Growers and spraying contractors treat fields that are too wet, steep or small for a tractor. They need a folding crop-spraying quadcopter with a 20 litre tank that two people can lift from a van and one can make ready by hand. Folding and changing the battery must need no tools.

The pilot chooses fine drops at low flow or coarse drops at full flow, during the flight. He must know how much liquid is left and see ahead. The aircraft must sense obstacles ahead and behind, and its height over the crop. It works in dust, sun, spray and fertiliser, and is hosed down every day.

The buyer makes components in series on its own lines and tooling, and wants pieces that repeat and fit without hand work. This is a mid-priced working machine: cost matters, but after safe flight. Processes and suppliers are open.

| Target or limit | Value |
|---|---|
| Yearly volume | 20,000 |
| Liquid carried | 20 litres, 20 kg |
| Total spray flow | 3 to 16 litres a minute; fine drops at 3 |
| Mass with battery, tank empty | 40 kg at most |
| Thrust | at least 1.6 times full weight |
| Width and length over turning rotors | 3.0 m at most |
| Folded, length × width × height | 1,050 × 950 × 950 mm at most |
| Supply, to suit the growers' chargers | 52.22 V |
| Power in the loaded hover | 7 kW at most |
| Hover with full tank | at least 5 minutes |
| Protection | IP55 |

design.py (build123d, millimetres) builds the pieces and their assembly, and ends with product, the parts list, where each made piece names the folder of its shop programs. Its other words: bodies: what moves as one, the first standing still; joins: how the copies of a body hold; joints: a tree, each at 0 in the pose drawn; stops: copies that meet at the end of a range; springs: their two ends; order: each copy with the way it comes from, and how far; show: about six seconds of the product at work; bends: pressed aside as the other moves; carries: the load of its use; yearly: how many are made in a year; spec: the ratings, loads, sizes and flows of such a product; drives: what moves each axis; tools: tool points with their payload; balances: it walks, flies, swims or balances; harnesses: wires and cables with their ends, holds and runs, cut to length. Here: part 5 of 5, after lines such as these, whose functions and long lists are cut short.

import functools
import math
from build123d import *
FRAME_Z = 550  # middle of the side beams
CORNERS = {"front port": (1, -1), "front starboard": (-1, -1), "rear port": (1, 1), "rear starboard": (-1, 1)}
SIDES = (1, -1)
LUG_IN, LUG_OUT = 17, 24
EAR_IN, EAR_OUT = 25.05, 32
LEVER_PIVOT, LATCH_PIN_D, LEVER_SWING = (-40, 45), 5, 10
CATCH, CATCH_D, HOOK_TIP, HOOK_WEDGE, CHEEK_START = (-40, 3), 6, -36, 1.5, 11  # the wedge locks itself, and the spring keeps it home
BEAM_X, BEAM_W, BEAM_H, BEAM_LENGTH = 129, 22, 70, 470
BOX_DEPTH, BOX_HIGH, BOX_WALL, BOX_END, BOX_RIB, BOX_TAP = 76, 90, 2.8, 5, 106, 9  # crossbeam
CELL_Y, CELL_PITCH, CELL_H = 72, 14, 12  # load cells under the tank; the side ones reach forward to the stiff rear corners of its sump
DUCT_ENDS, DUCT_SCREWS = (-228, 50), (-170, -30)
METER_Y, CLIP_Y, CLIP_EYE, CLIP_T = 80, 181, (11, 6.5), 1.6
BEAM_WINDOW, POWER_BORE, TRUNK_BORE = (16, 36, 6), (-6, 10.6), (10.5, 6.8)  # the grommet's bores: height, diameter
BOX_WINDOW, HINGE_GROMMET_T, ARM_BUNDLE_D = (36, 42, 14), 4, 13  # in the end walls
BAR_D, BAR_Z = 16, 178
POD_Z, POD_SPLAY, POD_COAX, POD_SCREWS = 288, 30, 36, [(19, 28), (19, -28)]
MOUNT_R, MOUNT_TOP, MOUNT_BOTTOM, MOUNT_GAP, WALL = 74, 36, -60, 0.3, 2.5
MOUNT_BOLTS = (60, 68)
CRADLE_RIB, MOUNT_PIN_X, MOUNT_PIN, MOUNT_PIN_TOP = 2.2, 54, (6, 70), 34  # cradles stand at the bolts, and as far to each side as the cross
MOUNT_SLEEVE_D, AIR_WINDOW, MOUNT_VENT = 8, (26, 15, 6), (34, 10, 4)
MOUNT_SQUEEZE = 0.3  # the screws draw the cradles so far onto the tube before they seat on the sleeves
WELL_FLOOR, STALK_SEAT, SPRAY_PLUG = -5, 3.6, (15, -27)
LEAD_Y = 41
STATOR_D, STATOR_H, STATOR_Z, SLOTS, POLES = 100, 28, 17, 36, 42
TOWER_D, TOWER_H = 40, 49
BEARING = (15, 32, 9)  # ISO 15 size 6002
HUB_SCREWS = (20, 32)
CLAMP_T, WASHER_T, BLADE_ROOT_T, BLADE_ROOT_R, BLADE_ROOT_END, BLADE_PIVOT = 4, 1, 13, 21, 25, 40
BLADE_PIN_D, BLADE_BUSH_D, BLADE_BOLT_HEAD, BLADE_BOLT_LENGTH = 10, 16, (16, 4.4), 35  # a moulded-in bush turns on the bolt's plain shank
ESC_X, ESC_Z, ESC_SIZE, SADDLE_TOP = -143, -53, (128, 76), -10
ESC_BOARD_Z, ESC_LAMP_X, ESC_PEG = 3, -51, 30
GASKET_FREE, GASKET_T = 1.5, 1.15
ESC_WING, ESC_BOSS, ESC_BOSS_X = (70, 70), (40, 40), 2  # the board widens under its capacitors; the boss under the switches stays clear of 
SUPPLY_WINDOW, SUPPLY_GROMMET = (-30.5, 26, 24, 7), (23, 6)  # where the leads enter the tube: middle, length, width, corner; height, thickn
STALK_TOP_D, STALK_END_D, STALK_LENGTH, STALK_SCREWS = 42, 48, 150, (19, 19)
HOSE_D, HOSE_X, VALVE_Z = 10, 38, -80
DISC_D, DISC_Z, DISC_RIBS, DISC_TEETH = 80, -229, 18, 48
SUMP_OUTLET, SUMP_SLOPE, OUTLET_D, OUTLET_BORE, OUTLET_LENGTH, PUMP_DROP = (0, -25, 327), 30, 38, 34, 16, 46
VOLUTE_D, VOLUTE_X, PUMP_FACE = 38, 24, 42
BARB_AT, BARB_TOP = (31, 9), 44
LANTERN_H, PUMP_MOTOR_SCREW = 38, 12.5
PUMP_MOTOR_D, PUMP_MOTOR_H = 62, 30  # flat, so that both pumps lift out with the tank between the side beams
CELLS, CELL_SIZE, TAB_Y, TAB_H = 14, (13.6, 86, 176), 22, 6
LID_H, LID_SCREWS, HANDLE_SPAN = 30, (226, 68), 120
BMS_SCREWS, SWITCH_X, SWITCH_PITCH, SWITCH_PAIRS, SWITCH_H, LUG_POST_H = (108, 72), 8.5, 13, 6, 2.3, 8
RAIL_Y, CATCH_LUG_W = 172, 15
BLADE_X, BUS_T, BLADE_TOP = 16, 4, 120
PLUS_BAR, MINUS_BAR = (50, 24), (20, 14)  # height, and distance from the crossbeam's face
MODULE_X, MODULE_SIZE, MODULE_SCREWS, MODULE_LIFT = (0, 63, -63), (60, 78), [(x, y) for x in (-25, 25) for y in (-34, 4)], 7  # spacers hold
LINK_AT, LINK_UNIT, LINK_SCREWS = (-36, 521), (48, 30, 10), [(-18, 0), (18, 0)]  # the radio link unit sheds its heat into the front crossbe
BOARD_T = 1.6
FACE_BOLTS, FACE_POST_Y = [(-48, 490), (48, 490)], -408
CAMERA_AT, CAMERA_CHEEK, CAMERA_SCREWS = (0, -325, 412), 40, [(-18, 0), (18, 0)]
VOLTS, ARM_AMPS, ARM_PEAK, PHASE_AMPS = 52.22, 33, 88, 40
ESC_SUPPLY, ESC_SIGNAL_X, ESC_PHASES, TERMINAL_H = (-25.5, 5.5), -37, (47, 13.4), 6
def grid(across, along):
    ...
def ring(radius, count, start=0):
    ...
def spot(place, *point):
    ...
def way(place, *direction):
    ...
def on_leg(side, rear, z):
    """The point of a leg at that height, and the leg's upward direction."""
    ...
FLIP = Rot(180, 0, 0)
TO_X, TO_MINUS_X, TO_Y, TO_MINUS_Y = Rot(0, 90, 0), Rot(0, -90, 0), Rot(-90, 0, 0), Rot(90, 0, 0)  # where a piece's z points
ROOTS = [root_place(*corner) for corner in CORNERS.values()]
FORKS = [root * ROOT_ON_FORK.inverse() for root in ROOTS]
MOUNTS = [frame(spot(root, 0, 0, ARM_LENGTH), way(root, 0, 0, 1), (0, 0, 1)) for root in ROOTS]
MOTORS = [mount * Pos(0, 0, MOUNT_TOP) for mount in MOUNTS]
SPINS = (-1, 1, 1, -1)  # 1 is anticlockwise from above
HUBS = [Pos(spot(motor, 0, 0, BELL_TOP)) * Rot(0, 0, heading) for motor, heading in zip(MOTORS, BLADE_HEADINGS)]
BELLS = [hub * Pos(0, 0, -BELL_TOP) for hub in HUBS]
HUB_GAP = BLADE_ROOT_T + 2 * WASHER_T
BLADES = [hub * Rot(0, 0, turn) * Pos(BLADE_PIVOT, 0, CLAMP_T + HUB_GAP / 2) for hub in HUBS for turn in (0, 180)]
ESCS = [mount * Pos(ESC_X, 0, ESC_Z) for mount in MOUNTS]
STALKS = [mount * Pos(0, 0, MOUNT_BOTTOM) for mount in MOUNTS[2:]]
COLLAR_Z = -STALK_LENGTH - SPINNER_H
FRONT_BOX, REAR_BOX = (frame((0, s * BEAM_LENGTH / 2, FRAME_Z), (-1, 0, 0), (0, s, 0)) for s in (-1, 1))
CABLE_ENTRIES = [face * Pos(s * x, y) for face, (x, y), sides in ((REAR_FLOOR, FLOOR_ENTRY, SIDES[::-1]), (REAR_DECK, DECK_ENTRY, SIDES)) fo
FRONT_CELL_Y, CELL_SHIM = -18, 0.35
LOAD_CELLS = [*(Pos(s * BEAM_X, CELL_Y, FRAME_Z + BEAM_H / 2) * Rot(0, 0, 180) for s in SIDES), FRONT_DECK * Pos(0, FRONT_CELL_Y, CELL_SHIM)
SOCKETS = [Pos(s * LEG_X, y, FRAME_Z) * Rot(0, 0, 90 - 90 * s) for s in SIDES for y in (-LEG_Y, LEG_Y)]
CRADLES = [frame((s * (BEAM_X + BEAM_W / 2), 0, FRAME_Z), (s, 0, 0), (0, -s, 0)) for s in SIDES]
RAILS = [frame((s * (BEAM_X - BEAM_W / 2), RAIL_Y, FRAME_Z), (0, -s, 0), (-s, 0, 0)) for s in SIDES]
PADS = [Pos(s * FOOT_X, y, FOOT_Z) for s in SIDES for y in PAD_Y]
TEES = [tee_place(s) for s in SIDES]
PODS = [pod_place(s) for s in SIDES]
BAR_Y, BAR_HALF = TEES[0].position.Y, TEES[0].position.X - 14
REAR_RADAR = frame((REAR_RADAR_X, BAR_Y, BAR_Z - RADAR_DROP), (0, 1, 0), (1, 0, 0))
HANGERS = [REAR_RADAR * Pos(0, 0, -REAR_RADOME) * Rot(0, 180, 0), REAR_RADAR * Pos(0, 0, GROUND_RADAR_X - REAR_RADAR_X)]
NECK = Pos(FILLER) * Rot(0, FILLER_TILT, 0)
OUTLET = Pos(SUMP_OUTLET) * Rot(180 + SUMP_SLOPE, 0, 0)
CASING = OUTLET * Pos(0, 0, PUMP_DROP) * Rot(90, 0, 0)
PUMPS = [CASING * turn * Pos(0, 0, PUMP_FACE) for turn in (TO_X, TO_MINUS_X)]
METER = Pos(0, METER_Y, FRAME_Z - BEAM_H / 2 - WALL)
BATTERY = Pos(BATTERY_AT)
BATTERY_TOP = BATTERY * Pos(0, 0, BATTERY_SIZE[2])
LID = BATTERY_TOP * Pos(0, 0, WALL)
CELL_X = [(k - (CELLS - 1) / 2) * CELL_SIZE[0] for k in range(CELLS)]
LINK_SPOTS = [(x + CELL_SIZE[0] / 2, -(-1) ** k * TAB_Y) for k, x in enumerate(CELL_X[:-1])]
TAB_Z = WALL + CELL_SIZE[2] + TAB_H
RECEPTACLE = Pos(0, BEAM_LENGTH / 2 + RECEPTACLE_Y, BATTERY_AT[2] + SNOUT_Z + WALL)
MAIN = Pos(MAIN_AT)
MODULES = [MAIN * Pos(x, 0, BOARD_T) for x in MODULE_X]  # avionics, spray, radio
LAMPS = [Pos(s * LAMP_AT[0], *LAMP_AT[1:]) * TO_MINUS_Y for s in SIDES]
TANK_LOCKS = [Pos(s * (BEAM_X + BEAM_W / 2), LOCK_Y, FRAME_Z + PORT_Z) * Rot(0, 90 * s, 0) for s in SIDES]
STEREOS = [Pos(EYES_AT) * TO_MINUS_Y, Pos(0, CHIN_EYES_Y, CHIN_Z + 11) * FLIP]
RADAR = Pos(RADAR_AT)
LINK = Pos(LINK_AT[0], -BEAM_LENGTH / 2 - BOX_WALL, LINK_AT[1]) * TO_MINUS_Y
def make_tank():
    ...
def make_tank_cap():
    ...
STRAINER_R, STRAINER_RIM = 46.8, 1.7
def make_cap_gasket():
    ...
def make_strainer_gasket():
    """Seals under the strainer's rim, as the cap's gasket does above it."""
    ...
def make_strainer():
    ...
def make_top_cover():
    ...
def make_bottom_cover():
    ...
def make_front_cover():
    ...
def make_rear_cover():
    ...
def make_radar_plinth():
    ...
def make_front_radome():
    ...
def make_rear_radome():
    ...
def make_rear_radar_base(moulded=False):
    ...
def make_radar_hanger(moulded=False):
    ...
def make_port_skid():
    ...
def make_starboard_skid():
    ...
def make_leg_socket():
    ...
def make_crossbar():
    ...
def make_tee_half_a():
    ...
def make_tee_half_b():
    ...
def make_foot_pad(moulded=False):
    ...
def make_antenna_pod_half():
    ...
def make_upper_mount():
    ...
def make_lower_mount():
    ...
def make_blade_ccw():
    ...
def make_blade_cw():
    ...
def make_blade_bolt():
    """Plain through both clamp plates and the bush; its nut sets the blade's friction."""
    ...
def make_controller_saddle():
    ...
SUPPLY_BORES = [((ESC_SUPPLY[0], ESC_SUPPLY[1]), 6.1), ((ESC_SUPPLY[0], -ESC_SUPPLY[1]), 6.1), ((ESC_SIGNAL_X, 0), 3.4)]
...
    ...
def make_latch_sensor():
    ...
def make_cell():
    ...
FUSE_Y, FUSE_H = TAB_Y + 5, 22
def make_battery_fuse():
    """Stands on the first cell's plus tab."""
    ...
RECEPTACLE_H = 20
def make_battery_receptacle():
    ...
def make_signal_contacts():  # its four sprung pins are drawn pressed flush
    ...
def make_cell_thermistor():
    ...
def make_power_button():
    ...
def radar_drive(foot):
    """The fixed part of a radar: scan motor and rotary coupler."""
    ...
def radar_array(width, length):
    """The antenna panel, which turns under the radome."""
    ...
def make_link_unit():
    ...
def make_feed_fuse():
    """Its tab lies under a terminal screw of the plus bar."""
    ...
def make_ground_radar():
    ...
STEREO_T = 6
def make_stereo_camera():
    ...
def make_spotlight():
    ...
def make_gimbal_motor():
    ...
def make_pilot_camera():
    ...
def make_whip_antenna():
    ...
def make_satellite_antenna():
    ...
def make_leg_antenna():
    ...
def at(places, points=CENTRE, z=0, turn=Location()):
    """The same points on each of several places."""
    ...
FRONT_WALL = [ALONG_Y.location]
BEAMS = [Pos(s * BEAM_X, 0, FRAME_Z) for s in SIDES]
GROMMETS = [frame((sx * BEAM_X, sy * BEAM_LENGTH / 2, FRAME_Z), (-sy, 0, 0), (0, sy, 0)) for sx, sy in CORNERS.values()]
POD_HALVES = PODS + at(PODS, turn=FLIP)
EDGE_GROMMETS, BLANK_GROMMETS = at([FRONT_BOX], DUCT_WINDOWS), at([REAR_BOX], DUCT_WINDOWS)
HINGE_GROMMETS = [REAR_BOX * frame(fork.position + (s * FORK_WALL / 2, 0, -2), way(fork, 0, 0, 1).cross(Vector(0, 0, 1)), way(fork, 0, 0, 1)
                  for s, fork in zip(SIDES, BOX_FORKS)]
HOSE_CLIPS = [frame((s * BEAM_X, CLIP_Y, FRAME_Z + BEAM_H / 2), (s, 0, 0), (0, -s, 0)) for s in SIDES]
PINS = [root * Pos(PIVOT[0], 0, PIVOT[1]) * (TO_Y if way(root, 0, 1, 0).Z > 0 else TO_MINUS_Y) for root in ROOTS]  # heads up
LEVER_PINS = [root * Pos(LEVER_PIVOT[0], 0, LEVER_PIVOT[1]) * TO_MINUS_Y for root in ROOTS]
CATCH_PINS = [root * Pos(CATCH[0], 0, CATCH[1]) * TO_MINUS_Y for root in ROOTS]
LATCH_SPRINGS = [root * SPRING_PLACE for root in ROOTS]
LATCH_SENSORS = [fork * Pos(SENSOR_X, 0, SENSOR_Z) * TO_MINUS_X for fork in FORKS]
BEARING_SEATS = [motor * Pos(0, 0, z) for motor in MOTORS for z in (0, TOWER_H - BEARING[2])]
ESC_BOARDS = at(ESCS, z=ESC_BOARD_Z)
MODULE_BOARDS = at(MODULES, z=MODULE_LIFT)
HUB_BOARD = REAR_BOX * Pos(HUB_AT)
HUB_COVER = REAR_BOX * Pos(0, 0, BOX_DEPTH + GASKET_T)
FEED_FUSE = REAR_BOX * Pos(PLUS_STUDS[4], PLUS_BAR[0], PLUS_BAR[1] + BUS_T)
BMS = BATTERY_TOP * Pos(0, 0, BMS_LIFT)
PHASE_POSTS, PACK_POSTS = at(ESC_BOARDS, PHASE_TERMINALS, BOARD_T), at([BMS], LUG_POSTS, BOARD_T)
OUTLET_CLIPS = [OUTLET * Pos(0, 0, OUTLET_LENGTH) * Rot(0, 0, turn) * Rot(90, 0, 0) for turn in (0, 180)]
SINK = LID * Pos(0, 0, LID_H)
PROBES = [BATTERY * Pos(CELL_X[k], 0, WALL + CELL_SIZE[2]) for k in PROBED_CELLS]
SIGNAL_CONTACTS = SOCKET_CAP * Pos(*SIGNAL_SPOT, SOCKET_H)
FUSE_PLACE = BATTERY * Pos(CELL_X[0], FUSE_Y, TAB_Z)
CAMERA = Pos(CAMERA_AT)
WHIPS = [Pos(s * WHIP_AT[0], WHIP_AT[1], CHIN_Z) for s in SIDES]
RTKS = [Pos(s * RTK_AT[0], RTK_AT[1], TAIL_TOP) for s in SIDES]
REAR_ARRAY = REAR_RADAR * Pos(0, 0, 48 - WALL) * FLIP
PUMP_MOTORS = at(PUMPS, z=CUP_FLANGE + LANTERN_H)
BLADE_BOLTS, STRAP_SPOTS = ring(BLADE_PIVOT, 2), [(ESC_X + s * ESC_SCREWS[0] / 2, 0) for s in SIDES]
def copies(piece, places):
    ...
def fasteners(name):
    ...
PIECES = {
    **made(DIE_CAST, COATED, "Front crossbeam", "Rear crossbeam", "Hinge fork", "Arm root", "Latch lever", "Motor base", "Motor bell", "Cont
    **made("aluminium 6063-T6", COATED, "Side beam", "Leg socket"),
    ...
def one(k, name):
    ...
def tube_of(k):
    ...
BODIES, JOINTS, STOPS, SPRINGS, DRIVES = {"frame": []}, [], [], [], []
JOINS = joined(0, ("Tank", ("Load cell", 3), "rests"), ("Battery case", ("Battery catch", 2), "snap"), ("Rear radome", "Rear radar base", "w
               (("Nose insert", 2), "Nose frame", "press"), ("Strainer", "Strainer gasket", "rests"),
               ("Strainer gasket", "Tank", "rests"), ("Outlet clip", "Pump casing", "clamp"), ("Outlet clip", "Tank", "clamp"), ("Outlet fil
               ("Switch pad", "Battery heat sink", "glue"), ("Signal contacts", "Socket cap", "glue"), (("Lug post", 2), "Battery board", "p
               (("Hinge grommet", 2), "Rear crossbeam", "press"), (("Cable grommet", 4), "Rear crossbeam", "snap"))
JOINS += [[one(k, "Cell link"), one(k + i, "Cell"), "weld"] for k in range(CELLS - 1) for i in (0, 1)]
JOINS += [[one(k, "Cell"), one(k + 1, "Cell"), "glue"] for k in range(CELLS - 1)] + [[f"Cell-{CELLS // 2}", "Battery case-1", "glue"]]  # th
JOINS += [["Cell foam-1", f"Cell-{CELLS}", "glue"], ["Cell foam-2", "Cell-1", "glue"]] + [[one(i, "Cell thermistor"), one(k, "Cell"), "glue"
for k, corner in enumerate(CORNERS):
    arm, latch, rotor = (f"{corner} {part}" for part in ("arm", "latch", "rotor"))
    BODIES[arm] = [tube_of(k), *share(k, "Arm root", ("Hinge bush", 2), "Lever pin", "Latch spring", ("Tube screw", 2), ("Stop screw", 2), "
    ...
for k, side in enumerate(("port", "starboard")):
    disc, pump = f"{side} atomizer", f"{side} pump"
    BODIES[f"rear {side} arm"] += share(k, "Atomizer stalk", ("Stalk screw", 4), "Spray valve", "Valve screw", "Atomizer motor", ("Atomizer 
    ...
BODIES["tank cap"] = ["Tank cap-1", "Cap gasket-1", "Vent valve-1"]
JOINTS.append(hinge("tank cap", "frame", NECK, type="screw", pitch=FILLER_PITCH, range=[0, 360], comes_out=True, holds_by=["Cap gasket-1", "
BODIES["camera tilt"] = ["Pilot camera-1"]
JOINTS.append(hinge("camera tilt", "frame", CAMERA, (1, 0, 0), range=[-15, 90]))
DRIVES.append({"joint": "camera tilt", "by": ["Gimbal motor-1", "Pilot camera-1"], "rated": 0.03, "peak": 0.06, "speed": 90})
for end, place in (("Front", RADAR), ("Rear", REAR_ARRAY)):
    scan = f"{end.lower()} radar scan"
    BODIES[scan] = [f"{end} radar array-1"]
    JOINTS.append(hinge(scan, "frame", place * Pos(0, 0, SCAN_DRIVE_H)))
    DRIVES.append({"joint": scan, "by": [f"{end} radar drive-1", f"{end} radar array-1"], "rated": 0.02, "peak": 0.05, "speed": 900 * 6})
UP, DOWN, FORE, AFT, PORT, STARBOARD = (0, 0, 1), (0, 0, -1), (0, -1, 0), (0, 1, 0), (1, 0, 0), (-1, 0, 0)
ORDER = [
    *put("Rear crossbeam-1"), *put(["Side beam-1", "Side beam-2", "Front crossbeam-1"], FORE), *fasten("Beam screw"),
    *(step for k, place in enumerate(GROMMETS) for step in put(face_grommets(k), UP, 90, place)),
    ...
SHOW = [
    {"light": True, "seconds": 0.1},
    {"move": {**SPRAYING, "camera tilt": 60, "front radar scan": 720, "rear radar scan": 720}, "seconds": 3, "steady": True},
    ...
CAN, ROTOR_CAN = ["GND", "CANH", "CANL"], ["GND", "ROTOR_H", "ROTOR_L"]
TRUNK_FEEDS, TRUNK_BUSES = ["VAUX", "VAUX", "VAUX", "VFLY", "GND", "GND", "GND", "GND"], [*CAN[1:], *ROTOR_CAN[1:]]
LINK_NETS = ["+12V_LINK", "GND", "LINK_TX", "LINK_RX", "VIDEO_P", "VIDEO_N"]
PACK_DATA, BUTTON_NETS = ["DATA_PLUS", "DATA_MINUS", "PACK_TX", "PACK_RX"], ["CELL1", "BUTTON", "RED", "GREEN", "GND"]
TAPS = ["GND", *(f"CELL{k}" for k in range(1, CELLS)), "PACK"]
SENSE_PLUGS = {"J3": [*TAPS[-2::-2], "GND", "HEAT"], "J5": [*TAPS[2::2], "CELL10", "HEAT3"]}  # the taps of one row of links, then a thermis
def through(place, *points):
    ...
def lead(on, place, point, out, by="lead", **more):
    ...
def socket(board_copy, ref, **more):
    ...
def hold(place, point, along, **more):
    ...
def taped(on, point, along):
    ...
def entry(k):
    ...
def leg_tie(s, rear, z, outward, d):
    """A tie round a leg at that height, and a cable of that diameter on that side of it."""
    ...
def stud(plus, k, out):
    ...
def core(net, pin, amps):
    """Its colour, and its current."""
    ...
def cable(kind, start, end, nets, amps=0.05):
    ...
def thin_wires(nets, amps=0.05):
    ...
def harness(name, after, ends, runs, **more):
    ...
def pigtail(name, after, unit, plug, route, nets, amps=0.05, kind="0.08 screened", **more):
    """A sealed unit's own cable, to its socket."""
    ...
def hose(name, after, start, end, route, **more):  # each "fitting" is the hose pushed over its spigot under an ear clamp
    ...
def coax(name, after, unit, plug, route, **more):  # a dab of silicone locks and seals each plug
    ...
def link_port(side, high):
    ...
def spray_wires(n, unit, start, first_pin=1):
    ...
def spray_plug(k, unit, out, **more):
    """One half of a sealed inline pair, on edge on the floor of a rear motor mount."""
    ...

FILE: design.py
def arm_harness(k):
    corner, (s, sy) = list(CORNERS.items())[k]
    mount, fork, root, esc = MOUNTS[k], FORKS[k], ROOTS[k], one(k, "Controller board")
    low = 7 * s * sy  # on the root, under the hose
    ends = {"esc_plus": socket(esc, "J1", after=esc), "esc_minus": socket(esc, "J2", after=esc), "esc": socket(esc, "J3", after=esc, fitted_in_place=True)}
    holds = {f"{end}_bore": hold(ESCS[k], (*point, SUPPLY_GROMMET[0] + SUPPLY_GROMMET[1] / 2), UP, by=one(k, "Supply grommet")) for end, (point, _) in zip(ends, SUPPLY_BORES)}
    holds["tube"] = hold(mount, (-225, 0, -5), PORT)
    runs = [[end, inside, f"{end}_bore", outside, "tube"] for end, inside, outside in (("esc_plus", 20.5, 70), ("esc_minus", 20.5, 70), ("esc", 14.4, 57))]
    wires = [["VBAT", "plus.1", "esc_plus.1", "AWG8 red silicone", ARM_AMPS], ["GND", "minus.1", "esc_minus.1", "AWG8 black silicone", ARM_AMPS]]
    over_hinge = through(root, (0, low, 0), (0, low, 200))
    if sy < 0:
        ends |= {"plus": stud(True, k, (-s, -1)), "minus": stud(False, k, (-s, -1.4)), "bus": socket("Distribution board-1", f"J{k + 2}")}
        holds |= {"bars": hold(REAR_BOX, (-s * 92, 0, 30), PORT), "aft": hold(GROMMETS[k + 2], (0, POWER_BORE[0], 3), UP, by=one(k + 2, "Beam grommet")),
                  "fore": hold(GROMMETS[k], (0, POWER_BORE[0], 3), UP, by=one(k, "Beam grommet")), "fork": hold(fork, (-4, 0, 4), UP),
                  "module": taped(one(k + 1, "Module cover"), (s * 80, -312, 507.2), (s, 1.2, 0))}
        runs += [["plus", 77, *through(REAR_BOX, (-s * 50, 31, 33), (-s * 70, 8, 33)), "bars"], ["minus", 52, spot(REAR_BOX, -s * 64, 0, 23), "bars"],
                 ["bars", 54, spot(REAR_BOX, -s * 120, -5, 22), "aft", 473, (s * BEAM_X, RAIL_Y, FRAME_Z - 5), "fore", 52, "fork"],
                 ["bus", 80, "module", 90, (s * 120, -279, 524), "fork"], {"via": ["fork", 529, *over_hinge, "tube"], "cover": "braid"}]
    else:
        ends |= {"plus": stud(True, k, (-s, -0.3)), "minus": stud(False, k, (-s, 0.3)), "bus": socket("Hub board-1", f"J{k + 3}"), "spray": socket("Hub board-1", f"J{k + 1}"),
                 **{unit: spray_plug(k, unit, FORE, mates=f"{corner.split()[1].title()} {unit}.plug") for unit in ("atomizer", "valve")}}
        holds |= {"bars": hold(HINGE_GROMMETS[k - 2], (0, 0, HINGE_GROMMET_T / 2), UP, by=one(k - 2, "Hinge grommet")),
                  "mouth": hold(mount, (-16, 0, -20.4), PORT, by="tape", on=tube_of(k))}
        runs += [["plus", 81, "bars"], ["minus", 79, "bars"], ["bus", 130, *through(REAR_BOX, (-s * 62, 12, 82), (-s * 88, 25, 62)), "bars"],
                 ["spray", 150, *through(REAR_BOX, (-s * 46, 16, 88), (-s * 80, 30, 62)), "bars"], {"via": ["bars", 532, *over_hinge, "tube"], "cover": "braid"},
                 {"via": ["tube", 218, spot(mount, -175, 18, -8), "mouth"], "cover": "sleeve"},
                 *(["mouth", 108, *through(mount, (2, -2, -30), (x / 5, -30, -34), (x / 2, -58, -34)), unit] for unit, x in (("atomizer", -15), ("valve", 15)))]
        wires += spray_wires(k - 1, "atomizer", "spray") + spray_wires(k - 1, "valve", "spray", 5)
    return harness(f"{corner} arm", f"@controller {k + 1}", ends, runs, holds=holds, wires=wires, cables=[cable("0.08 screened", "bus", "esc", ROTOR_CAN)])


def phase_harness(k):
    mount = MOUNTS[k]
    ends = {phase: lead(one(i, "Phase terminal"), PHASE_POSTS[i], (0, 0, TERMINAL_H), PORT, "ring M4", row=UP) for i, phase in enumerate("ABC", 3 * k)}
    ends["motor"] = lead(one(k, "Stator"), MOTORS[k], (0, LEAD_Y, STATOR_Z - 4), DOWN, row=way(mount, *PORT), pitch=6)
    runs = [*([phase, 52 if phase == "B" else 54, "mount"] for phase in "ABC"), ["mount", 130, *through(mount, (-14, 26, -32), (-2, 41, -4)), "motor"]]
    wires = [[f"PHASE_{phase}", f"{phase}.1", f"motor.{pin}", "AWG10 black silicone", PHASE_AMPS] for pin, phase in enumerate("ABC", 1)]
    return harness(f"{list(CORNERS)[k]} motor leads", one(k, "Lead grommet"), ends, runs, holds={"mount": hold(mount, (-36, 3, -39), (1, 0.5, 0))}, wires=wires)


def spray_harnesses(k):
    """Pump, hoses, valve and atomizer of the port or the starboard side, and the sensors whose cables share its duct."""
    s, side = SIDES[k], ("port", "starboard")[k]
    duct, low, mount, stalk, high = one(k, "Cable duct"), FRAME_Z - (BEAM_H + DUCT_H) / 2, MOUNTS[k + 2], STALKS[k], -7 * s
    ends = {"pump": lead(one(k, "Pump motor"), CASING, (s * (PUMP_FACE + CUP_FLANGE + LANTERN_H + 18), 0, PUMP_MOTOR_D / 2), UP, "M12 4", keyed="label"),
            "cell": lead(one(k, "Load cell"), LOAD_CELLS[k], (-s * 8, 0, 4), (-s, 0, 0)),
            "pump_plug": socket("Spray board-1", f"J{k + 1}"), "cell_plug": socket("Spray board-1", f"J{k + 3}"), "sensor_plug": socket("Spray board-1", f"J{k + 6}")}
    holds = {"duct": taped(duct, (s * (BEAM_X + 2), DUCT_ENDS[1] - 4, low - 4), AFT)}
    runs = [["pump", 215, (s * 106, 92, 380), (s * 126, 76, 470), "duct"], ["cell", 138, (s * 154, CELL_Y, 570), (s * 146, CELL_Y, 528), (s * 138, 66, 503), "duct"]]
    in_duct = ["duct", (325, 410)[k], (s * 127, -200, low - 3), (s * 123, -238, low - 2)]
    if k:
        ends["sensor"] = lead("Level sensor-1", CASING, (0, 0, LEVEL_BOSS - 14), DOWN, "M8 3")
        holds |= {"nose": taped("Front crossbeam-1", (-45, -242.8, 545), PORT)}
        runs += [["sensor", 400, (-25, -78, 248), (-80, -62, 280), (-126, 0, 370), (-134, 70, 470), "duct"], [*in_duct, (-104, -266, 522), "nose"], ["nose", 135, (20, -282, 550), "pump_plug"],
                 ["nose", 140, (12, -296, 538), "cell_plug"], ["nose", 165, (10, -276, 558), (56, -284, 536), "sensor_plug"]]
    else:
        ends["sensor"] = lead("Flow meter-1", METER, (52, 8, -12), PORT)
        holds["nose"] = hold(Location(), (120, -261, 516), (-0.1, -0.3, 1))
        runs += [["sensor", 110, (110, 84, 501), "duct"], [*in_duct, "nose"], ["nose", 75, (100, -277, 548), "pump_plug"], ["nose", 95, (102, -288, 538), "cell_plug"],
                 ["nose", 125, (96, -292, 550), "sensor_plug"]]
    cables = [cable("0.34", "pump", "pump_plug", [f"VPUMP{k + 1}", "GND", f"PUMP{k + 1}", f"TACHO{k + 1}"], 2.9),
              cable("0.08 screened", "cell", "cell_plug", ["+3V3", "GND", f"CELL{k + 1}_P", f"CELL{k + 1}_N"]),
              cable("0.08 screened", "sensor", "sensor_plug", ["+3V3", "GND", "LEVEL"] if k else ["+12V", *CAN], 0.1)]
    in_stalk = {"atomizer": ("Atomizer motor", (0, 14, 13 - STALK_LENGTH), [165, *through(stalk, (-2, 0, 0), (0, 15, VALVE_Z))]), "valve": ("Spray valve", (0, 0, VALVE_Z + 10), [100, spot(stalk, 2.5, 0, 0)])}
    return [
        harness(f"{side} spray", "@tank", ends, runs, holds=holds, cables=cables),
        *(harness(f"{side} {unit}", one(k + 2, "Lower mount"), {"plug": spray_plug(k + 2, unit, AFT, mates=f"Rear {side} arm.{unit}", fitted_in_place=True), unit: lead(one(k, piece), stalk, point, UP)},
                  [["plug", *route, unit]], wires=spray_wires(k + 1, unit, "plug")) for unit, (piece, point, route) in in_stalk.items()),
        hose(f"{side} pump hose", "@tank", lead("Pump casing-1", CASING, (s * BARB_AT[0], BARB_AT[1], BARB_TOP), UP, "fitting"),
             lead("Flow meter-1", METER, (s * METER_IN[0], 0, METER_IN[1]), DOWN, "fitting"), [175, (s * BARB_AT[0], 74, 350)]),
        hose(f"{side} arm hose", f"@atomizer {k + 1}", lead("Flow meter-1", METER, (s * METER_OUT[0], 0, METER_OUT[1]), (s, 0, 0), "fitting"),
             lead(one(k, "Spray valve"), stalk, (HOSE_X, 0, VALVE_Z + VALVE_REACH), UP, "fitting"),
             [215, (s * 122, 96, 488), (s * 147, 118, 535), "clip", 945, *through(FORKS[k + 2], (34, high, 18), (8, high, 25)), *through(ROOTS[k + 2], (0, high, 0), (0, high, 200)),
              *through(mount, (-180, -6, 14), (-10, 0, 4), (27, 0, -22), (HOSE_X, 0, MOUNT_BOTTOM))],
             holds={"clip": hold(HOSE_CLIPS[k], (*CLIP_EYE, 0), UP, by=one(k, "Hose clip"))}),
        hose(f"{side} feed hose", one(k, "Feed elbow"), lead(one(k, "Spray valve"), stalk, (HOSE_X, 0, VALVE_Z - VALVE_REACH), DOWN, "fitting"),
             lead(one(k, "Feed elbow"), stalk, (HOSE_X, 0, COLLAR_Z + FEED_Z + ELBOW_TOP), UP, "fitting"), [64]),
    ]


def side_harnesses(k):
    """Latch sensors, spotlight, antennas and radar of the port or the starboard side."""
    s, side = SIDES[k], ("port", "starboard")[k]
    latch, inboard = ["+12V", "GND", f"LATCH{k + 1}"], on_leg(s, True, BAR_Z)[1].cross(way(TEES[k], *UP))
    radar, unit, last, rail, amps = (("rear radar", lead("Rear radar drive-1", REAR_RADAR, (0, 12, 48 - WALL), UP), (170, 352, 150), "+12V_RADAR", 0.85),
                                     ("ground radar", lead("Ground radar-1", HANGERS[1], (-14, 24, -28), DOWN), (-180, 346, 160), "+12V", 0.25))[k]
    return [
        pigtail(f"front {side} latch", "@electronics", lead(one(k, "Latch sensor"), LATCH_SENSORS[k], (-4, 0, 2.5), STARBOARD), socket("Distribution board-1", f"J{k + 4}", fitted_in_place=True),
                [140, (s * 118, -316, 540), (s * 84, -356, 530)], latch, kind="0.08"),
        pigtail(f"rear {side} latch", "Hub board-1", lead(one(k + 2, "Latch sensor"), LATCH_SENSORS[k + 2], (-4, 0, 2.5), STARBOARD), socket("Hub board-1", f"J{k + 7}", fitted_in_place=True),
                [100, (s * 110, 306, 564), (s * 80, 312, 554)], latch, kind="0.08"),
        pigtail(f"{side} spotlight", "@chin", lead(one(k, "Spotlight"), LAMPS[k], (0, 0, -12), DOWN), socket("Distribution board-1", f"J{k + 6}"),
                [130, (s * 96, -342, 517), (s * 56, -340, 522), (s * 39, -360, 514)], ["+12V_LAMPS", "LAMP_RETURN"], 0.42, "0.14"),
        pigtail(radar, "Hub board-1", unit, socket("Hub board-1", f"J{k + 9}", fitted_in_place=True),
                [(150, 125)[k], last, "ankle", 123, "shin", 123, "knee", 120, "box", (190, 180)[k], (s * 112, 298, 548), (s * 80, 322, 540), (s * 30, 326, 532)], [rail, *CAN], amps,
                holds={name: leg_tie(s, True, z, inboard, 3.8) for name, z in (("ankle", 225), ("shin", 330), ("knee", 435))} | {"box": entry(k)}),
        coax(f"{side} whip", "@chin", lead(one(k, "Whip antenna"), WHIPS[k], (0, 0, 9), UP), link_port(s, 8),
             [(270, 235)[k], (s * 107, -290, 456), (s * 107, -316, 460), (s * 106, -322, 492), (s * 100, -270, 512), *([(40, -256, 516)], [])[k]]),
        coax(f"{side} leg antenna", "Link unit-1", lead(one(k, "Leg antenna"), PODS[k], (POD_COAX, 20, 0), AFT), link_port(s, -8),
             [125, spot(PODS[k], POD_COAX, 50, 0), "leg", (250, 175)[k], (s * 146, -220, 472), (s * 130, -231, 492), (s * 120, -245, 497), (s * 96, -252, 508)],
             holds={"leg": leg_tie(s, False, 420, way(PODS[k], *PORT), 1.4)}),
        coax(f"{side} satellite antenna", "@electronics", lead(one(k, "Satellite antenna"), RTKS[k], (0, 3, -7), AFT), socket("Radio board-1", f"J{2 - k}", exit=(s, 0, 0)),
             [60, "deck", (930, 725)[k], *([(70, 296, 622), (0, 298, 630)], [])[k], (-100, 280, 622 - 8 * k), (-112, 255, 584), *((s - BEAM_X, y, z) for y, z in ((236, 561), (RAIL_Y, 558), (-236, 561))),
              (-90, -256 - 3 * k, 550), (-63 + s * 18, -268, 501)], holds={"deck": entry(k + 2)}),
    ]


def nose_harnesses():
    avionics, stereo, feeds = "Avionics board-1", ["+5V", *CAN], {"VAUX": 2.2, "VFLY": 0.1, "GND": 1.7}
    trunk = {name: hold(GROMMETS[k], (0, TRUNK_BORE[0], 3), UP, by=one(k, "Beam grommet")) for name, k in (("aft", 2), ("fore", 0))}
    trunk |= {"floor": taped("Rear crossbeam-1", (88, 302, 520.4), (1, -0.5, 0)), "wall": taped("Front crossbeam-1", (56, -241.3, 558), (-1, 0, -0.5))}
    fins = [{"fin": taped("Module cover-1", (x, -348, 507.4), AFT)} for x in (-12, 12)]
    return [
        harness("hub supply", "Hub board-1", {"plus": lead("Feed fuse-1", FEED_FUSE, (0, 18, 9), UP), "minus": stud(False, 4, (0.3, 1)), "hub": socket("Hub board-1", "J1")},
                [["plus", 41, "pair"], ["minus", 46, "pair"], ["pair", 80, spot(REAR_BOX, 10, 22, 92), "hub"]], holds={"pair": hold(REAR_BOX, (16, 44, 56), UP)},
                wires=[["VBAT", "plus.1", "hub.2", "AWG16 red silicone", 13], ["GND", "minus.1", "hub.1", "AWG16 black silicone", 13]]),
        harness("pack data", "Hub board-1", {"start": lead("Signal contacts-1", SIGNAL_CONTACTS, (0, 0, -WALL - 2), DOWN), "end": socket("Hub board-1", "J11", fitted_in_place=True)},
                [{"via": ["start", 135, *through(REAR_BOX, (-2, 85, 31), (14, 76, 56), (24, 36, 74)), "end"], "cover": "twisted"}], wires=thin_wires(PACK_DATA)),
        harness("link", "@electronics", {"start": lead("Link unit-1", LINK, (-6, 0, LINK_UNIT[2]), UP), "end": socket("Radio board-1", "J3")},
                [{"via": ["start", 75, (-60, -276, 524), "end"], "cover": "twisted"}], wires=thin_wires(LINK_NETS, 0.6)),
        harness("trunk", "@electronics", {"hub": socket("Hub board-1", "J2", fitted_in_place=True), "feeds": socket("Distribution board-1", "J1"), "buses": socket("Distribution board-1", "J9")},
                [{"via": ["hub", 101, spot(REAR_BOX, -34, -16, 90), "floor", 100, spot(REAR_BOX, -124, 6, 30), "aft", 473, (BEAM_X, RAIL_Y, FRAME_Z + 7), "fore", 95, (108, -260, 566), "wall"], "cover": "braid"},
                 ["wall", 90, "feeds"], ["wall", 85, "buses"]], holds=trunk,
                wires=[[net, f"hub.{pin}", f"feeds.{pin}", f"AWG22 {core(net, pin, 0)[0]} PTFE", feeds[net]] for pin, net in enumerate(TRUNK_FEEDS, 1)],
                cables=[{"kind": "4x0.08 screened cable", "from": "hub", "to": "buses",
                         "cores": [[net, str(len(TRUNK_FEEDS) + pin), str(pin), *core(net, pin, 0)] for pin, net in enumerate(TRUNK_BUSES, 1)]}]),
        pigtail("front load cell", "@electronics", lead("Load cell-3", LOAD_CELLS[2], (0, -13, 4), FORE), socket("Spray board-1", "J5"),
                [40.5, "deck", 130, (20, -328, 568), (50, -310, 530)], ["+3V3", "GND", "CELL3_P", "CELL3_N"], holds={"deck": taped("Front crossbeam-1", (0, -306, 587.9), FORE)}),
        pigtail("front radar", "@chin", lead("Front radar drive-1", RADAR, (0, -22, 0), DOWN, "M8 4"), socket("Distribution board-1", "J8"), [185, (-48, -372, 550)], ["+12V_RADAR", *CAN], 0.85),
        pigtail("forward stereo camera", "@chin", lead("Stereo camera-1", STEREOS[0], (0, 0, -STEREO_T), DOWN), socket(avionics, "J1"), [205, (0, -365, 548), (-2, -305, 560)], stereo, 0.4),
        pigtail("downward stereo camera", "@chin", lead("Stereo camera-2", STEREOS[1], (-8, 9, -STEREO_T), DOWN), socket(avionics, "J2"),
                [80, (-6, -384, 494), "fin", 88, (-14, -300, 520)], stereo, 0.4, holds=fins[0]),
        pigtail("pilot camera", "@chin", lead("Gimbal motor-1", CAMERA, (CAMERA_CHEEK - 8, -10, 10), (0, -1, 1)), socket(avionics, "J3"),
                [152, (32, -351, 441), (26, -368, 463), (14, -390, 472), (10, -384, 500), "fin", 92, (14, -300, 521)], ["+12V_CAM", *CAN, "VIDEO_P", "VIDEO_N"], 0.35, holds=fins[1]),
    ]


def sense_harness(k):
    """Loose wires from the front or the rear row of links, and from a thermistor."""
    (ref, nets), y = list(SENSE_PLUGS.items())[k], -SIDES[k] * (TAB_Y - 9)
    links = {net: (one(i, "Cell link"), x, LINK_SIZE[2]) for i, ((x, _), net) in enumerate(zip(LINK_SPOTS, TAPS[-2::-1]))} | {"PACK": ("Cell-1", CELL_X[0], 0)}
    ends = {net.lower(): lead(on, BATTERY, (x, y, TAB_Z + z), (-1, 0, 0.6), "solder") for net in nets[:-2] for on, x, z in [links[net]]}
    wires = [[net, f"{net.lower()}.1", f"plug.{pin}", "AWG26 white PTFE", 0.05] for pin, net in enumerate(nets[:-2], 1)]
    wires += [[net, f"probe.{pin}", f"plug.{len(ends) + pin}", "AWG28 black PTFE", 0.01] for pin, net in enumerate(nets[-2:], 1)]
    ends["probe"] = lead(one(k, "Cell thermistor"), PROBES[k], (0, 0, 2.5), UP)
    window = hold(BATTERY, (-96, y, 204), UP)
    runs = [*([name, round((end["at"] - window["at"]).length) + 8, "window"] for name, end in ends.items()), ["window", 45, spot(BATTERY, -90, y, 230), "plug"]]
    return harness(("front", "rear")[k] + " cell sense", "Battery receptacle-1", ends | {"plug": socket("Battery board-1", ref, after="@battery board")}, runs,
                   holds={"window": window}, wires=wires)


def battery_harnesses():
    bms = "Battery board-1"

    def between(name, start, end, route, wires, after="@battery board"):
        return harness(name, after, {"start": start, "end": end}, [["start", *route, "end"]], wires=wires)

    def heavy(net, colour):
        return [[net, "start.1", "end.1", f"25 mm2 {colour} silicone", 4 * ARM_AMPS]]

    lugs = [lead(one(k, "Lug post"), PACK_POSTS[k], (0, 0, LUG_POST_H), out, "ring M6", row=UP, mm2=25) for k, out in enumerate((PORT, AFT))]  # tubular lugs 25-6
    return [
        between("cell minus", lead(f"Cell-{CELLS}", BATTERY, (CELL_X[-1], TAB_Y, TAB_Z), UP, "weld", after="Battery fuse-1"), lugs[0], [66, spot(BMS, 72, 22, 8)], heavy("GND", "black")),
        between("pack minus", lugs[1], lead("Battery receptacle-1", RECEPTACLE, (BLADE_X, -6, RECEPTACLE_H + 11), STARBOARD, "weld"), [69], heavy("RETURN", "black")),
        between("pack plus", lead("Battery fuse-1", FUSE_PLACE, (0.5, 0, FUSE_H - 5), PORT, "weld"), lead("Battery receptacle-1", RECEPTACLE, (-BLADE_X, -13, 12), FORE, "weld"),
                [94, spot(BATTERY, -40, 29, 202)], heavy("PACK", "red"), "Battery receptacle-1"),
        between("battery data", lead("Battery receptacle-1", RECEPTACLE, (-33, 0, RECEPTACLE_H), UP), socket(bms, "J6"), [110, *through(BATTERY, (-41, 48, 224), (-44, 10, 228))], thin_wires(PACK_DATA)),
        between("battery button", lead("Power button-1", LID, (*BUTTON_AT, LID_H - 10), DOWN), socket(bms, "J4"), [85, *through(BATTERY, (-56, 10, 222), (-52, -18, 228))], thin_wires(BUTTON_NETS)),
        sense_harness(0), sense_harness(1),
    ]


HARNESSES = [*(make(k) for k in range(4) for make in (arm_harness, phase_harness)), *(each for k in (0, 1) for each in spray_harnesses(k) + side_harnesses(k)),
             *nose_harnesses(), *battery_harnesses()]

if __name__ == "__main__":
    assembly = Compound(children=[
        FRONT_BOX * make_front_crossbeam(),  # Front crossbeam-1
        REAR_BOX * make_rear_crossbeam(),  # Rear crossbeam-1
        *copies(make_side_beam(), BEAMS),  # Side beam
        *copies(make_beam_grommet(), GROMMETS),  # Beam grommet
        *copies(make_edge_grommet(), EDGE_GROMMETS),  # Edge grommet
        *copies(make_blank_grommet(), BLANK_GROMMETS),  # Blank grommet
        *copies(make_hinge_grommet(), HINGE_GROMMETS),  # Hinge grommet
        *copies(make_cable_grommet(), CABLE_ENTRIES),  # Cable grommet
        *copies(make_hose_clip(), HOSE_CLIPS),  # Hose clip
        *copies(make_cable_duct(), at(BEAMS, z=-(BEAM_H + DUCT_H) / 2)),  # Cable duct
        *copies(make_arm_cradle(), CRADLES),  # Arm cradle
        *copies(make_load_cell(), LOAD_CELLS),  # Load cell
        *copies(sleeve(4.1, 8, CELL_SHIM), at(LOAD_CELLS[2:], ring(CELL_PITCH / 2, 2, 90), -CELL_SHIM)),  # Load cell shim
        *copies(make_leg_socket(), SOCKETS),  # Leg socket
        Location() * make_port_skid(),  # Port skid-1
        Location() * make_starboard_skid(),  # Starboard skid-1
        *copies(make_leg_plug(), at(SOCKETS, z=BEAM_H / 2)),  # Leg plug
        *copies(make_foot_pad(), PADS),  # Foot pad
        Pos(0, BAR_Y, BAR_Z) * make_crossbar(),  # Crossbar-1
        *copies(make_tee_half_a(), TEES),  # Tee half A
        *copies(make_tee_half_b(), at(TEES, turn=FLIP)),  # Tee half B
        *copies(make_antenna_pod_half(), POD_HALVES),  # Antenna pod half
        *copies(make_leg_antenna(), PODS),  # Leg antenna
        *copies(make_hinge_fork(), FORKS),  # Hinge fork
        *copies(make_hinge_pin(), at(PINS, z=EAR_OUT)),  # Hinge pin
        *copies(make_hinge_bush(), [pin * turn * Pos(0, 0, LUG_OUT) for pin in PINS for turn in (Location(), FLIP)]),  # Hinge bush
        *copies(make_latch_sensor(), LATCH_SENSORS),  # Latch sensor
        *copies(make_arm_root(), ROOTS),  # Arm root
        *copies(make_latch_lever(), ROOTS),  # Latch lever
        *copies(dowel(LATCH_PIN_D, 26), at(LEVER_PINS, z=-13)),  # Lever pin
        *copies(dowel(CATCH_D, 26), at(CATCH_PINS, z=-13)),  # Catch pin
        *copies(make_latch_spring(), LATCH_SPRINGS),  # Latch spring
        *copies(make_port_tube(), MOUNTS[::2]),  # Port tube
        *copies(make_starboard_tube(), MOUNTS[1::2]),  # Starboard tube
        *copies(dowel(*MOUNT_PIN), at(MOUNTS, [(MOUNT_PIN_X, 0)], MOUNT_PIN_TOP - MOUNT_PIN[1])),  # Mount pin
        *copies(sleeve(5.3, MOUNT_SLEEVE_D, MOUNT_TOP - WELL_FLOOR - 1 - MOUNT_SQUEEZE), at(MOUNTS, grid(*MOUNT_BOLTS), WELL_FLOOR + 1)),  # Mount sleeve
        *copies(make_upper_mount(), MOUNTS),  # Upper mount
        *copies(make_lower_mount(), MOUNTS),  # Lower mount
        *copies(make_motor_base(), MOTORS),  # Motor base
        *copies(make_stator(), at(MOTORS, z=STATOR_Z)),  # Stator
        *copies(sleeve(20.5, *BEARING[1:]), BEARING_SEATS),  # Bearing outer ring
        *copies(sleeve(BEARING[0], 20.4, BEARING[2]), BEARING_SEATS),  # Bearing inner ring
        *copies(make_motor_shaft(), BELLS),  # Motor shaft
        *copies(sleeve(15.4, 20, BELL_HUB - TOWER_H), at(BELLS, z=TOWER_H)),  # Bearing spring
        *copies(clip(14.3, 19, 1, 3.3), at(BELLS, z=-1.02)),  # Shaft circlip
        *copies(make_bearing_cover(), MOTORS),  # Bearing cover
        *copies(make_motor_bell(), BELLS),  # Motor bell
        *copies(make_magnet_ring(), BELLS),  # Magnet ring
        *copies(make_blade_clamp(), [hub * Pos(0, 0, z) for hub in HUBS for z in (0, CLAMP_T + HUB_GAP)]),  # Blade clamp
        *copies(sleeve(5.3, 10, HUB_GAP), at(HUBS, grid(*HUB_SCREWS), CLAMP_T)),  # Hub spacer
        *copies(sleeve(BLADE_PIN_D + 0.2, 32, WASHER_T), [pivot * turn * Pos(0, 0, BLADE_ROOT_T / 2) for pivot in BLADES for turn in (FLIP, Location())]),  # Blade washer
        *copies(make_blade_cw(), [pivot for k, pivot in enumerate(BLADES) if SPINS[k // 2] < 0]),  # Blade CW
        *copies(make_blade_ccw(), [pivot for k, pivot in enumerate(BLADES) if SPINS[k // 2] > 0]),  # Blade CCW
        *copies(sleeve(BLADE_PIN_D, BLADE_BUSH_D, BLADE_ROOT_T), at(BLADES, z=-BLADE_ROOT_T / 2)),  # Blade bush
        *copies(make_blade_bolt(), at(HUBS, BLADE_BOLTS, 0, FLIP)),  # Blade bolt
        *copies(make_controller_saddle(), ESCS),  # Controller saddle
        *copies(make_saddle_strap(), at(MOUNTS, STRAP_SPOTS)),  # Saddle strap
        *copies(make_controller_gasket(), ESCS),  # Controller gasket
        *copies(make_lead_grommet(), [esc * Plane.YZ.offset(ESC_SIZE[0] / 2 - 3).location for esc in ESCS]),  # Lead grommet
        *copies(make_supply_grommet(), at(ESCS, z=SUPPLY_GROMMET[0])),  # Supply grommet
        *copies(make_controller_case(), ESCS),  # Controller case
        *copies(make_thermal_pad(), at(ESCS, [(ESC_BOSS_X, 0)], ESC_BOARD_Z - 1)),  # Thermal pad
        *copies(make_controller_board(), ESC_BOARDS),  # Controller board
        *copies(make_phase_terminal(), PHASE_POSTS),  # Phase terminal
        *copies(make_lamp_lens(), at(ESCS, [(ESC_LAMP_X, 0)], -WALL)),  # Lamp lens
        *copies(make_atomizer_stalk(), STALKS),  # Atomizer stalk
        *copies(make_spray_valve(), at(STALKS, z=VALVE_Z)),  # Spray valve
        *copies(make_atomizer_motor(), at(STALKS, z=-STALK_LENGTH)),  # Atomizer motor
        *copies(make_atomizer_rotor(), STALKS),  # Atomizer rotor
        *copies(make_collar_gasket(), at(STALKS, z=COLLAR_Z - GASKET_FREE)),  # Collar gasket
        *copies(make_feed_collar(), at(STALKS, z=COLLAR_Z)),  # Feed collar
        *copies(make_feed_elbow(), at(STALKS, z=COLLAR_Z + FEED_Z)),  # Feed elbow
        *copies(make_spray_disc(), at(STALKS, z=DISC_Z)),  # Spray disc
        *copies(make_disc_cover(), at(STALKS, z=DISC_Z + 5)),  # Disc cover
        *copies(sleeve(3.2, 9, 0.8), at(STALKS, z=DISC_Z - 0.8)),  # Disc washer
        Location() * make_tank(),  # Tank-1
        *copies(make_tank_lock_screw(), TANK_LOCKS),  # Tank lock screw
        NECK * Pos(0, 0, GASKET_T) * make_strainer(),  # Strainer-1
        NECK * make_strainer_gasket(),  # Strainer gasket-1
        NECK * Pos(0, 0, GASKET_T + STRAINER_RIM) * make_cap_gasket(),  # Cap gasket-1
        NECK * make_tank_cap(),  # Tank cap-1
        NECK * make_vent_valve(),  # Vent valve-1
        OUTLET * Pos(0, 0, OUTLET_LENGTH + OUTLET_GROOVE - OUTLET_SEAL[2]) * make_outlet_gasket(),  # Outlet gasket-1
        OUTLET * Pos(0, 0, OUTLET_LENGTH) * make_outlet_filter(),  # Outlet filter-1
        CASING * make_pump_casing(),  # Pump casing-1
        *copies(make_outlet_clip(), OUTLET_CLIPS),  # Outlet clip
        CASING * Pos(0, 0, LEVEL_BOSS) * make_level_sensor(),  # Level sensor-1
        *copies(make_pump_seal(), at(PUMPS, z=-0.775)),  # Pump seal
        *copies(make_pump_cup(), PUMPS),  # Pump cup
        *copies(make_pump_spindle(), PUMPS),  # Pump spindle
        *copies(make_impeller(), PUMPS),  # Impeller
        *copies(make_impeller_bush(), PUMPS),  # Impeller bush
        *copies(make_impeller_magnet(), at(PUMPS, z=4)),  # Impeller magnet
        *copies(sleeve(26.4, 35, 13.5), at(PUMPS, z=4.5)),  # Drive magnet
        *copies(make_magnet_carrier(), PUMPS),  # Magnet carrier
        *copies(make_pump_lantern(), at(PUMPS, z=CUP_FLANGE)),  # Pump lantern

        *copies(make_pump_motor(), PUMP_MOTORS),  # Pump motor
        *copies(make_pump_rotor(), PUMP_MOTORS),  # Pump rotor
        METER * make_meter_bar(),  # Meter bar-1
        METER * make_flow_meter(),  # Flow meter-1
        *copies(make_battery_catch(), RAILS),  # Battery catch
        BATTERY * make_battery_case(),  # Battery case-1
        *copies(make_cell(), [BATTERY * Pos(x, 0, WALL) * Rot(0, 0, 180 * k) for k, x in enumerate(CELL_X)]),  # Cell
        *copies(make_cell_link(), at([BATTERY], LINK_SPOTS, TAB_Z)),  # Cell link
        *copies(make_cell_foam(), [BATTERY * Pos(s * CELLS * CELL_SIZE[0] / 2, 0, 92) * Rot(0, 90 * s, 0) for s in SIDES]),  # Cell foam
        FUSE_PLACE * make_battery_fuse(),  # Battery fuse-1
        RECEPTACLE * make_battery_receptacle(),  # Battery receptacle-1
        BMS * make_battery_board(),  # Battery board-1
        *copies(make_lug_post(), PACK_POSTS),  # Lug post
        BATTERY_TOP * make_board_carrier(),  # Board carrier-1
        *copies(make_cell_thermistor(), PROBES),  # Cell thermistor
        SINK * make_battery_heat_sink(),  # Battery heat sink-1
        BMS * Pos(0, 0, BOARD_T + SWITCH_H) * make_switch_pad(),  # Switch pad-1
        LID * make_battery_lid(),  # Battery lid-1
        LID * Pos(0, 0, LID_H) * TO_MINUS_Y * make_battery_handle(),  # Battery handle-1
        LID * Pos(*BUTTON_AT, LID_H) * make_power_button(),  # Power button-1
        SOCKET_CAP * make_socket_cap(),  # Socket cap-1
        SIGNAL_CONTACTS * make_signal_contacts(),  # Signal contacts-1
        REAR_BOX * make_bus_carrier(),  # Bus carrier-1
        REAR_BOX * Pos(0, 0, PLUS_BAR[1]) * make_plus_bar(),  # Plus bar-1
        REAR_BOX * Pos(0, 0, MINUS_BAR[1]) * make_minus_bar(),  # Minus bar-1
        HUB_BOARD * make_hub_board(),  # Hub board-1
        FEED_FUSE * make_feed_fuse(),  # Feed fuse-1
        REAR_BOX * Pos(0, 0, BOX_DEPTH) * make_hub_gasket(),  # Hub gasket-1
        HUB_COVER * make_hub_cover(),  # Hub cover-1
        Location() * make_rear_cover(),  # Rear cover-1
        *copies(make_satellite_antenna(), RTKS),  # Satellite antenna
        Location() * make_nose_frame(),  # Nose frame-1
        *copies(make_nose_insert(), at(FRONT_WALL, FACE_BOLTS, -FACE_POST_Y)),  # Nose insert
        MAIN * make_distribution_board(),  # Distribution board-1
        *copies(make_module_gasket(), at(MODULES, z=-0.5)),  # Module gasket
        *copies(sleeve(3.2, 5, MODULE_LIFT), at(MODULES, MODULE_SCREWS)),  # Module spacer
        LINK * make_link_unit(),  # Link unit-1
        MODULE_BOARDS[0] * make_avionics_board(),  # Avionics board-1
        MODULE_BOARDS[1] * make_spray_board(),  # Spray board-1
        MODULE_BOARDS[2] * make_radio_board(),  # Radio board-1
        *copies(make_module_cover(), at(MODULE_BOARDS, z=BOARD_T)),  # Module cover
        Location() * make_top_cover(),  # Top cover-1
        Location() * make_bottom_cover(),  # Bottom cover-1
        Location() * make_front_cover(),  # Front cover-1
        *copies(make_spotlight(), LAMPS),  # Spotlight
        *copies(make_stereo_camera(), STEREOS),  # Stereo camera
        CAMERA * make_camera_bracket(),  # Camera bracket-1
        CAMERA * make_gimbal_motor(),  # Gimbal motor-1
        CAMERA * make_pilot_camera(),  # Pilot camera-1
        *copies(make_whip_antenna(), WHIPS),  # Whip antenna
        Location() * make_radar_plinth(),  # Radar plinth-1
        RADAR * radar_drive(62),  # Front radar drive-1
        RADAR * radar_array(88, 134),  # Front radar array-1
        RADAR * make_front_radome(),  # Front radome-1
        REAR_RADAR * make_rear_radar_base(),  # Rear radar base-1
        REAR_ARRAY * radar_drive(44),  # Rear radar drive-1
        REAR_ARRAY * radar_array(62, 168),  # Rear radar array-1
        REAR_RADAR * make_rear_radome(),  # Rear radome-1
        *copies(make_radar_hanger(), HANGERS),  # Radar hanger
        HANGERS[1] * make_ground_radar(),  # Ground radar-1
        *fasteners("Beam screw"),  # Beam screw
        *fasteners("Leg bolt"),  # Leg bolt
        *fasteners("Leg nut"),  # Leg nut
        *fasteners("Cradle bolt"),  # Cradle bolt
        *fasteners("Cradle nut"),  # Cradle nut
        *fasteners("Pad bolt"),  # Pad bolt
        *fasteners("Pad nut"),  # Pad nut
        *fasteners("Tee screw"),  # Tee screw
        *fasteners("Tee nut"),  # Tee nut
        *fasteners("Pod screw"),  # Pod screw
        *fasteners("Pod nut"),  # Pod nut
        *fasteners("Hanger bolt"),  # Hanger bolt
        *fasteners("Hanger nut"),  # Hanger nut
        *fasteners("Rear radome screw"),  # Rear radome screw
        *fasteners("Ground radar screw"),  # Ground radar screw
        *fasteners("Array screw"),  # Array screw
        *fasteners("Radome screw"),  # Radome screw
        *fasteners("Duct screw"),  # Duct screw
        *fasteners("Hose clip screw"),  # Hose clip screw
        *fasteners("Meter bar screw"),  # Meter bar screw
        *fasteners("Meter screw"),  # Meter screw
        *fasteners("Load cell screw"),  # Load cell screw
        *fasteners("Rail bolt"),  # Rail bolt
        *fasteners("Rail nut"),  # Rail nut
        *fasteners("Fork bolt"),  # Fork bolt
        *fasteners("Fork nut"),  # Fork nut
        *fasteners("Hinge washer"),  # Hinge washer
        *fasteners("Hinge nut"),  # Hinge nut
        *fasteners("Sensor screw"),  # Sensor screw
        *fasteners("Stop screw"),  # Stop screw
        *fasteners("Tube screw"),  # Tube screw
        *fasteners("Mount screw"),  # Mount screw
        *fasteners("Mount washer"),  # Mount washer
        *fasteners("Bearing cover screw"),  # Bearing cover screw
        *fasteners("Hub screw"),  # Hub screw
        *fasteners("Blade nut washer"),  # Blade nut washer
        *fasteners("Blade nut"),  # Blade nut
        *fasteners("Strap screw"),  # Strap screw
        *fasteners("Controller board screw"),  # Controller board screw
        *fasteners("Phase screw"),  # Phase screw
        *fasteners("Stalk screw"),  # Stalk screw
        *fasteners("Valve screw"),  # Valve screw
        *fasteners("Atomizer motor screw"),  # Atomizer motor screw
        *fasteners("Collar screw"),  # Collar screw
        *fasteners("Disc screw"),  # Disc screw
        *fasteners("Pump screw"),  # Pump screw
        *fasteners("Pump nut"),  # Pump nut
        *fasteners("Outlet screw"),  # Outlet screw
        *fasteners("Outlet nut"),  # Outlet nut
        *fasteners("Pump motor screw"),  # Pump motor screw
        *fasteners("Lid screw"),  # Lid screw
        *fasteners("Heat sink screw"),  # Heat sink screw
        *fasteners("Battery board screw"),  # Battery board screw
        *fasteners("Lug screw"),  # Lug screw
        *fasteners("Handle bolt"),  # Handle bolt
        *fasteners("Handle nut"),  # Handle nut
        *fasteners("Receptacle screw"),  # Receptacle screw
        *fasteners("Socket cap screw"),  # Socket cap screw
        *fasteners("Carrier screw"),  # Carrier screw
        *fasteners("Bus bar screw"),  # Bus bar screw
        *fasteners("Terminal screw"),  # Terminal screw
        *fasteners("Hub board screw"),  # Hub board screw
        *fasteners("Hub cover screw"),  # Hub cover screw
        *fasteners("Rear cover screw"),  # Rear cover screw
        *fasteners("Top cover screw"),  # Top cover screw
        *fasteners("Nose frame bolt"),  # Nose frame bolt
        *fasteners("Nose frame nut"),  # Nose frame nut
        *fasteners("Distribution board screw"),  # Distribution board screw
        *fasteners("Module screw"),  # Module screw
        *fasteners("Link screw"),  # Link screw
        *fasteners("Bottom cover screw"),  # Bottom cover screw
        *fasteners("Front cover bolt"),  # Front cover bolt
        *fasteners("Lamp screw"),  # Lamp screw
        *fasteners("Stereo camera screw"),  # Stereo camera screw
        *fasteners("Camera bracket screw"),  # Camera bracket screw
        *fasteners("Gimbal screw"),  # Gimbal screw
        *fasteners("Antenna nut"),  # Antenna nut
        *fasteners("Button nut"),  # Button nut
    ])

product = {
    "name": "Folding crop-spraying quadcopter, 20 litres",
    "yearly": 20000,
    "pieces": PIECES,
    "bodies": BODIES,
    "joins": JOINS,
    "joints": JOINTS,
    "stops": STOPS,
    "springs": SPRINGS,
    "bends": [[one(k % 2, "Arm cradle"), tube_of(k)] for k in range(4)],
    "drives": DRIVES,
    "tools": [{"on": "Tank-1", "at": [0, -65, 540], "payload_kg": 20}],
    "balances": True,  # it flies
    "harnesses": HARNESSES,
    "order": ORDER,
    "show": SHOW,
    "carries": [{"on": ["Tank-1"], "newtons": 200}],
    "spec": {
        "grams": 32000, "size": [None, None, 780], "volts": VOLTS, "watts": 7000,  # in the loaded hover
        "ip": 55,
        # As far as the pumps' outlets, under the tank's own head; from there hoses carry 8 litres a minute each at about 1.2 bar
        "flows": [{"of": "water", "bar": 0.04, "in": spot(NECK, 0, 0, -60), "out": spot(CASING, s * BARB_AT[0], BARB_AT[1], BARB_TOP - 2), "bore": 5} for s in SIDES],
        "loads": [{"on": one(k, "Motor base"), "newtons": 260, "way": UP, "at": motor.position} for k, motor in enumerate(MOTORS)],  # full thrust
    },
}
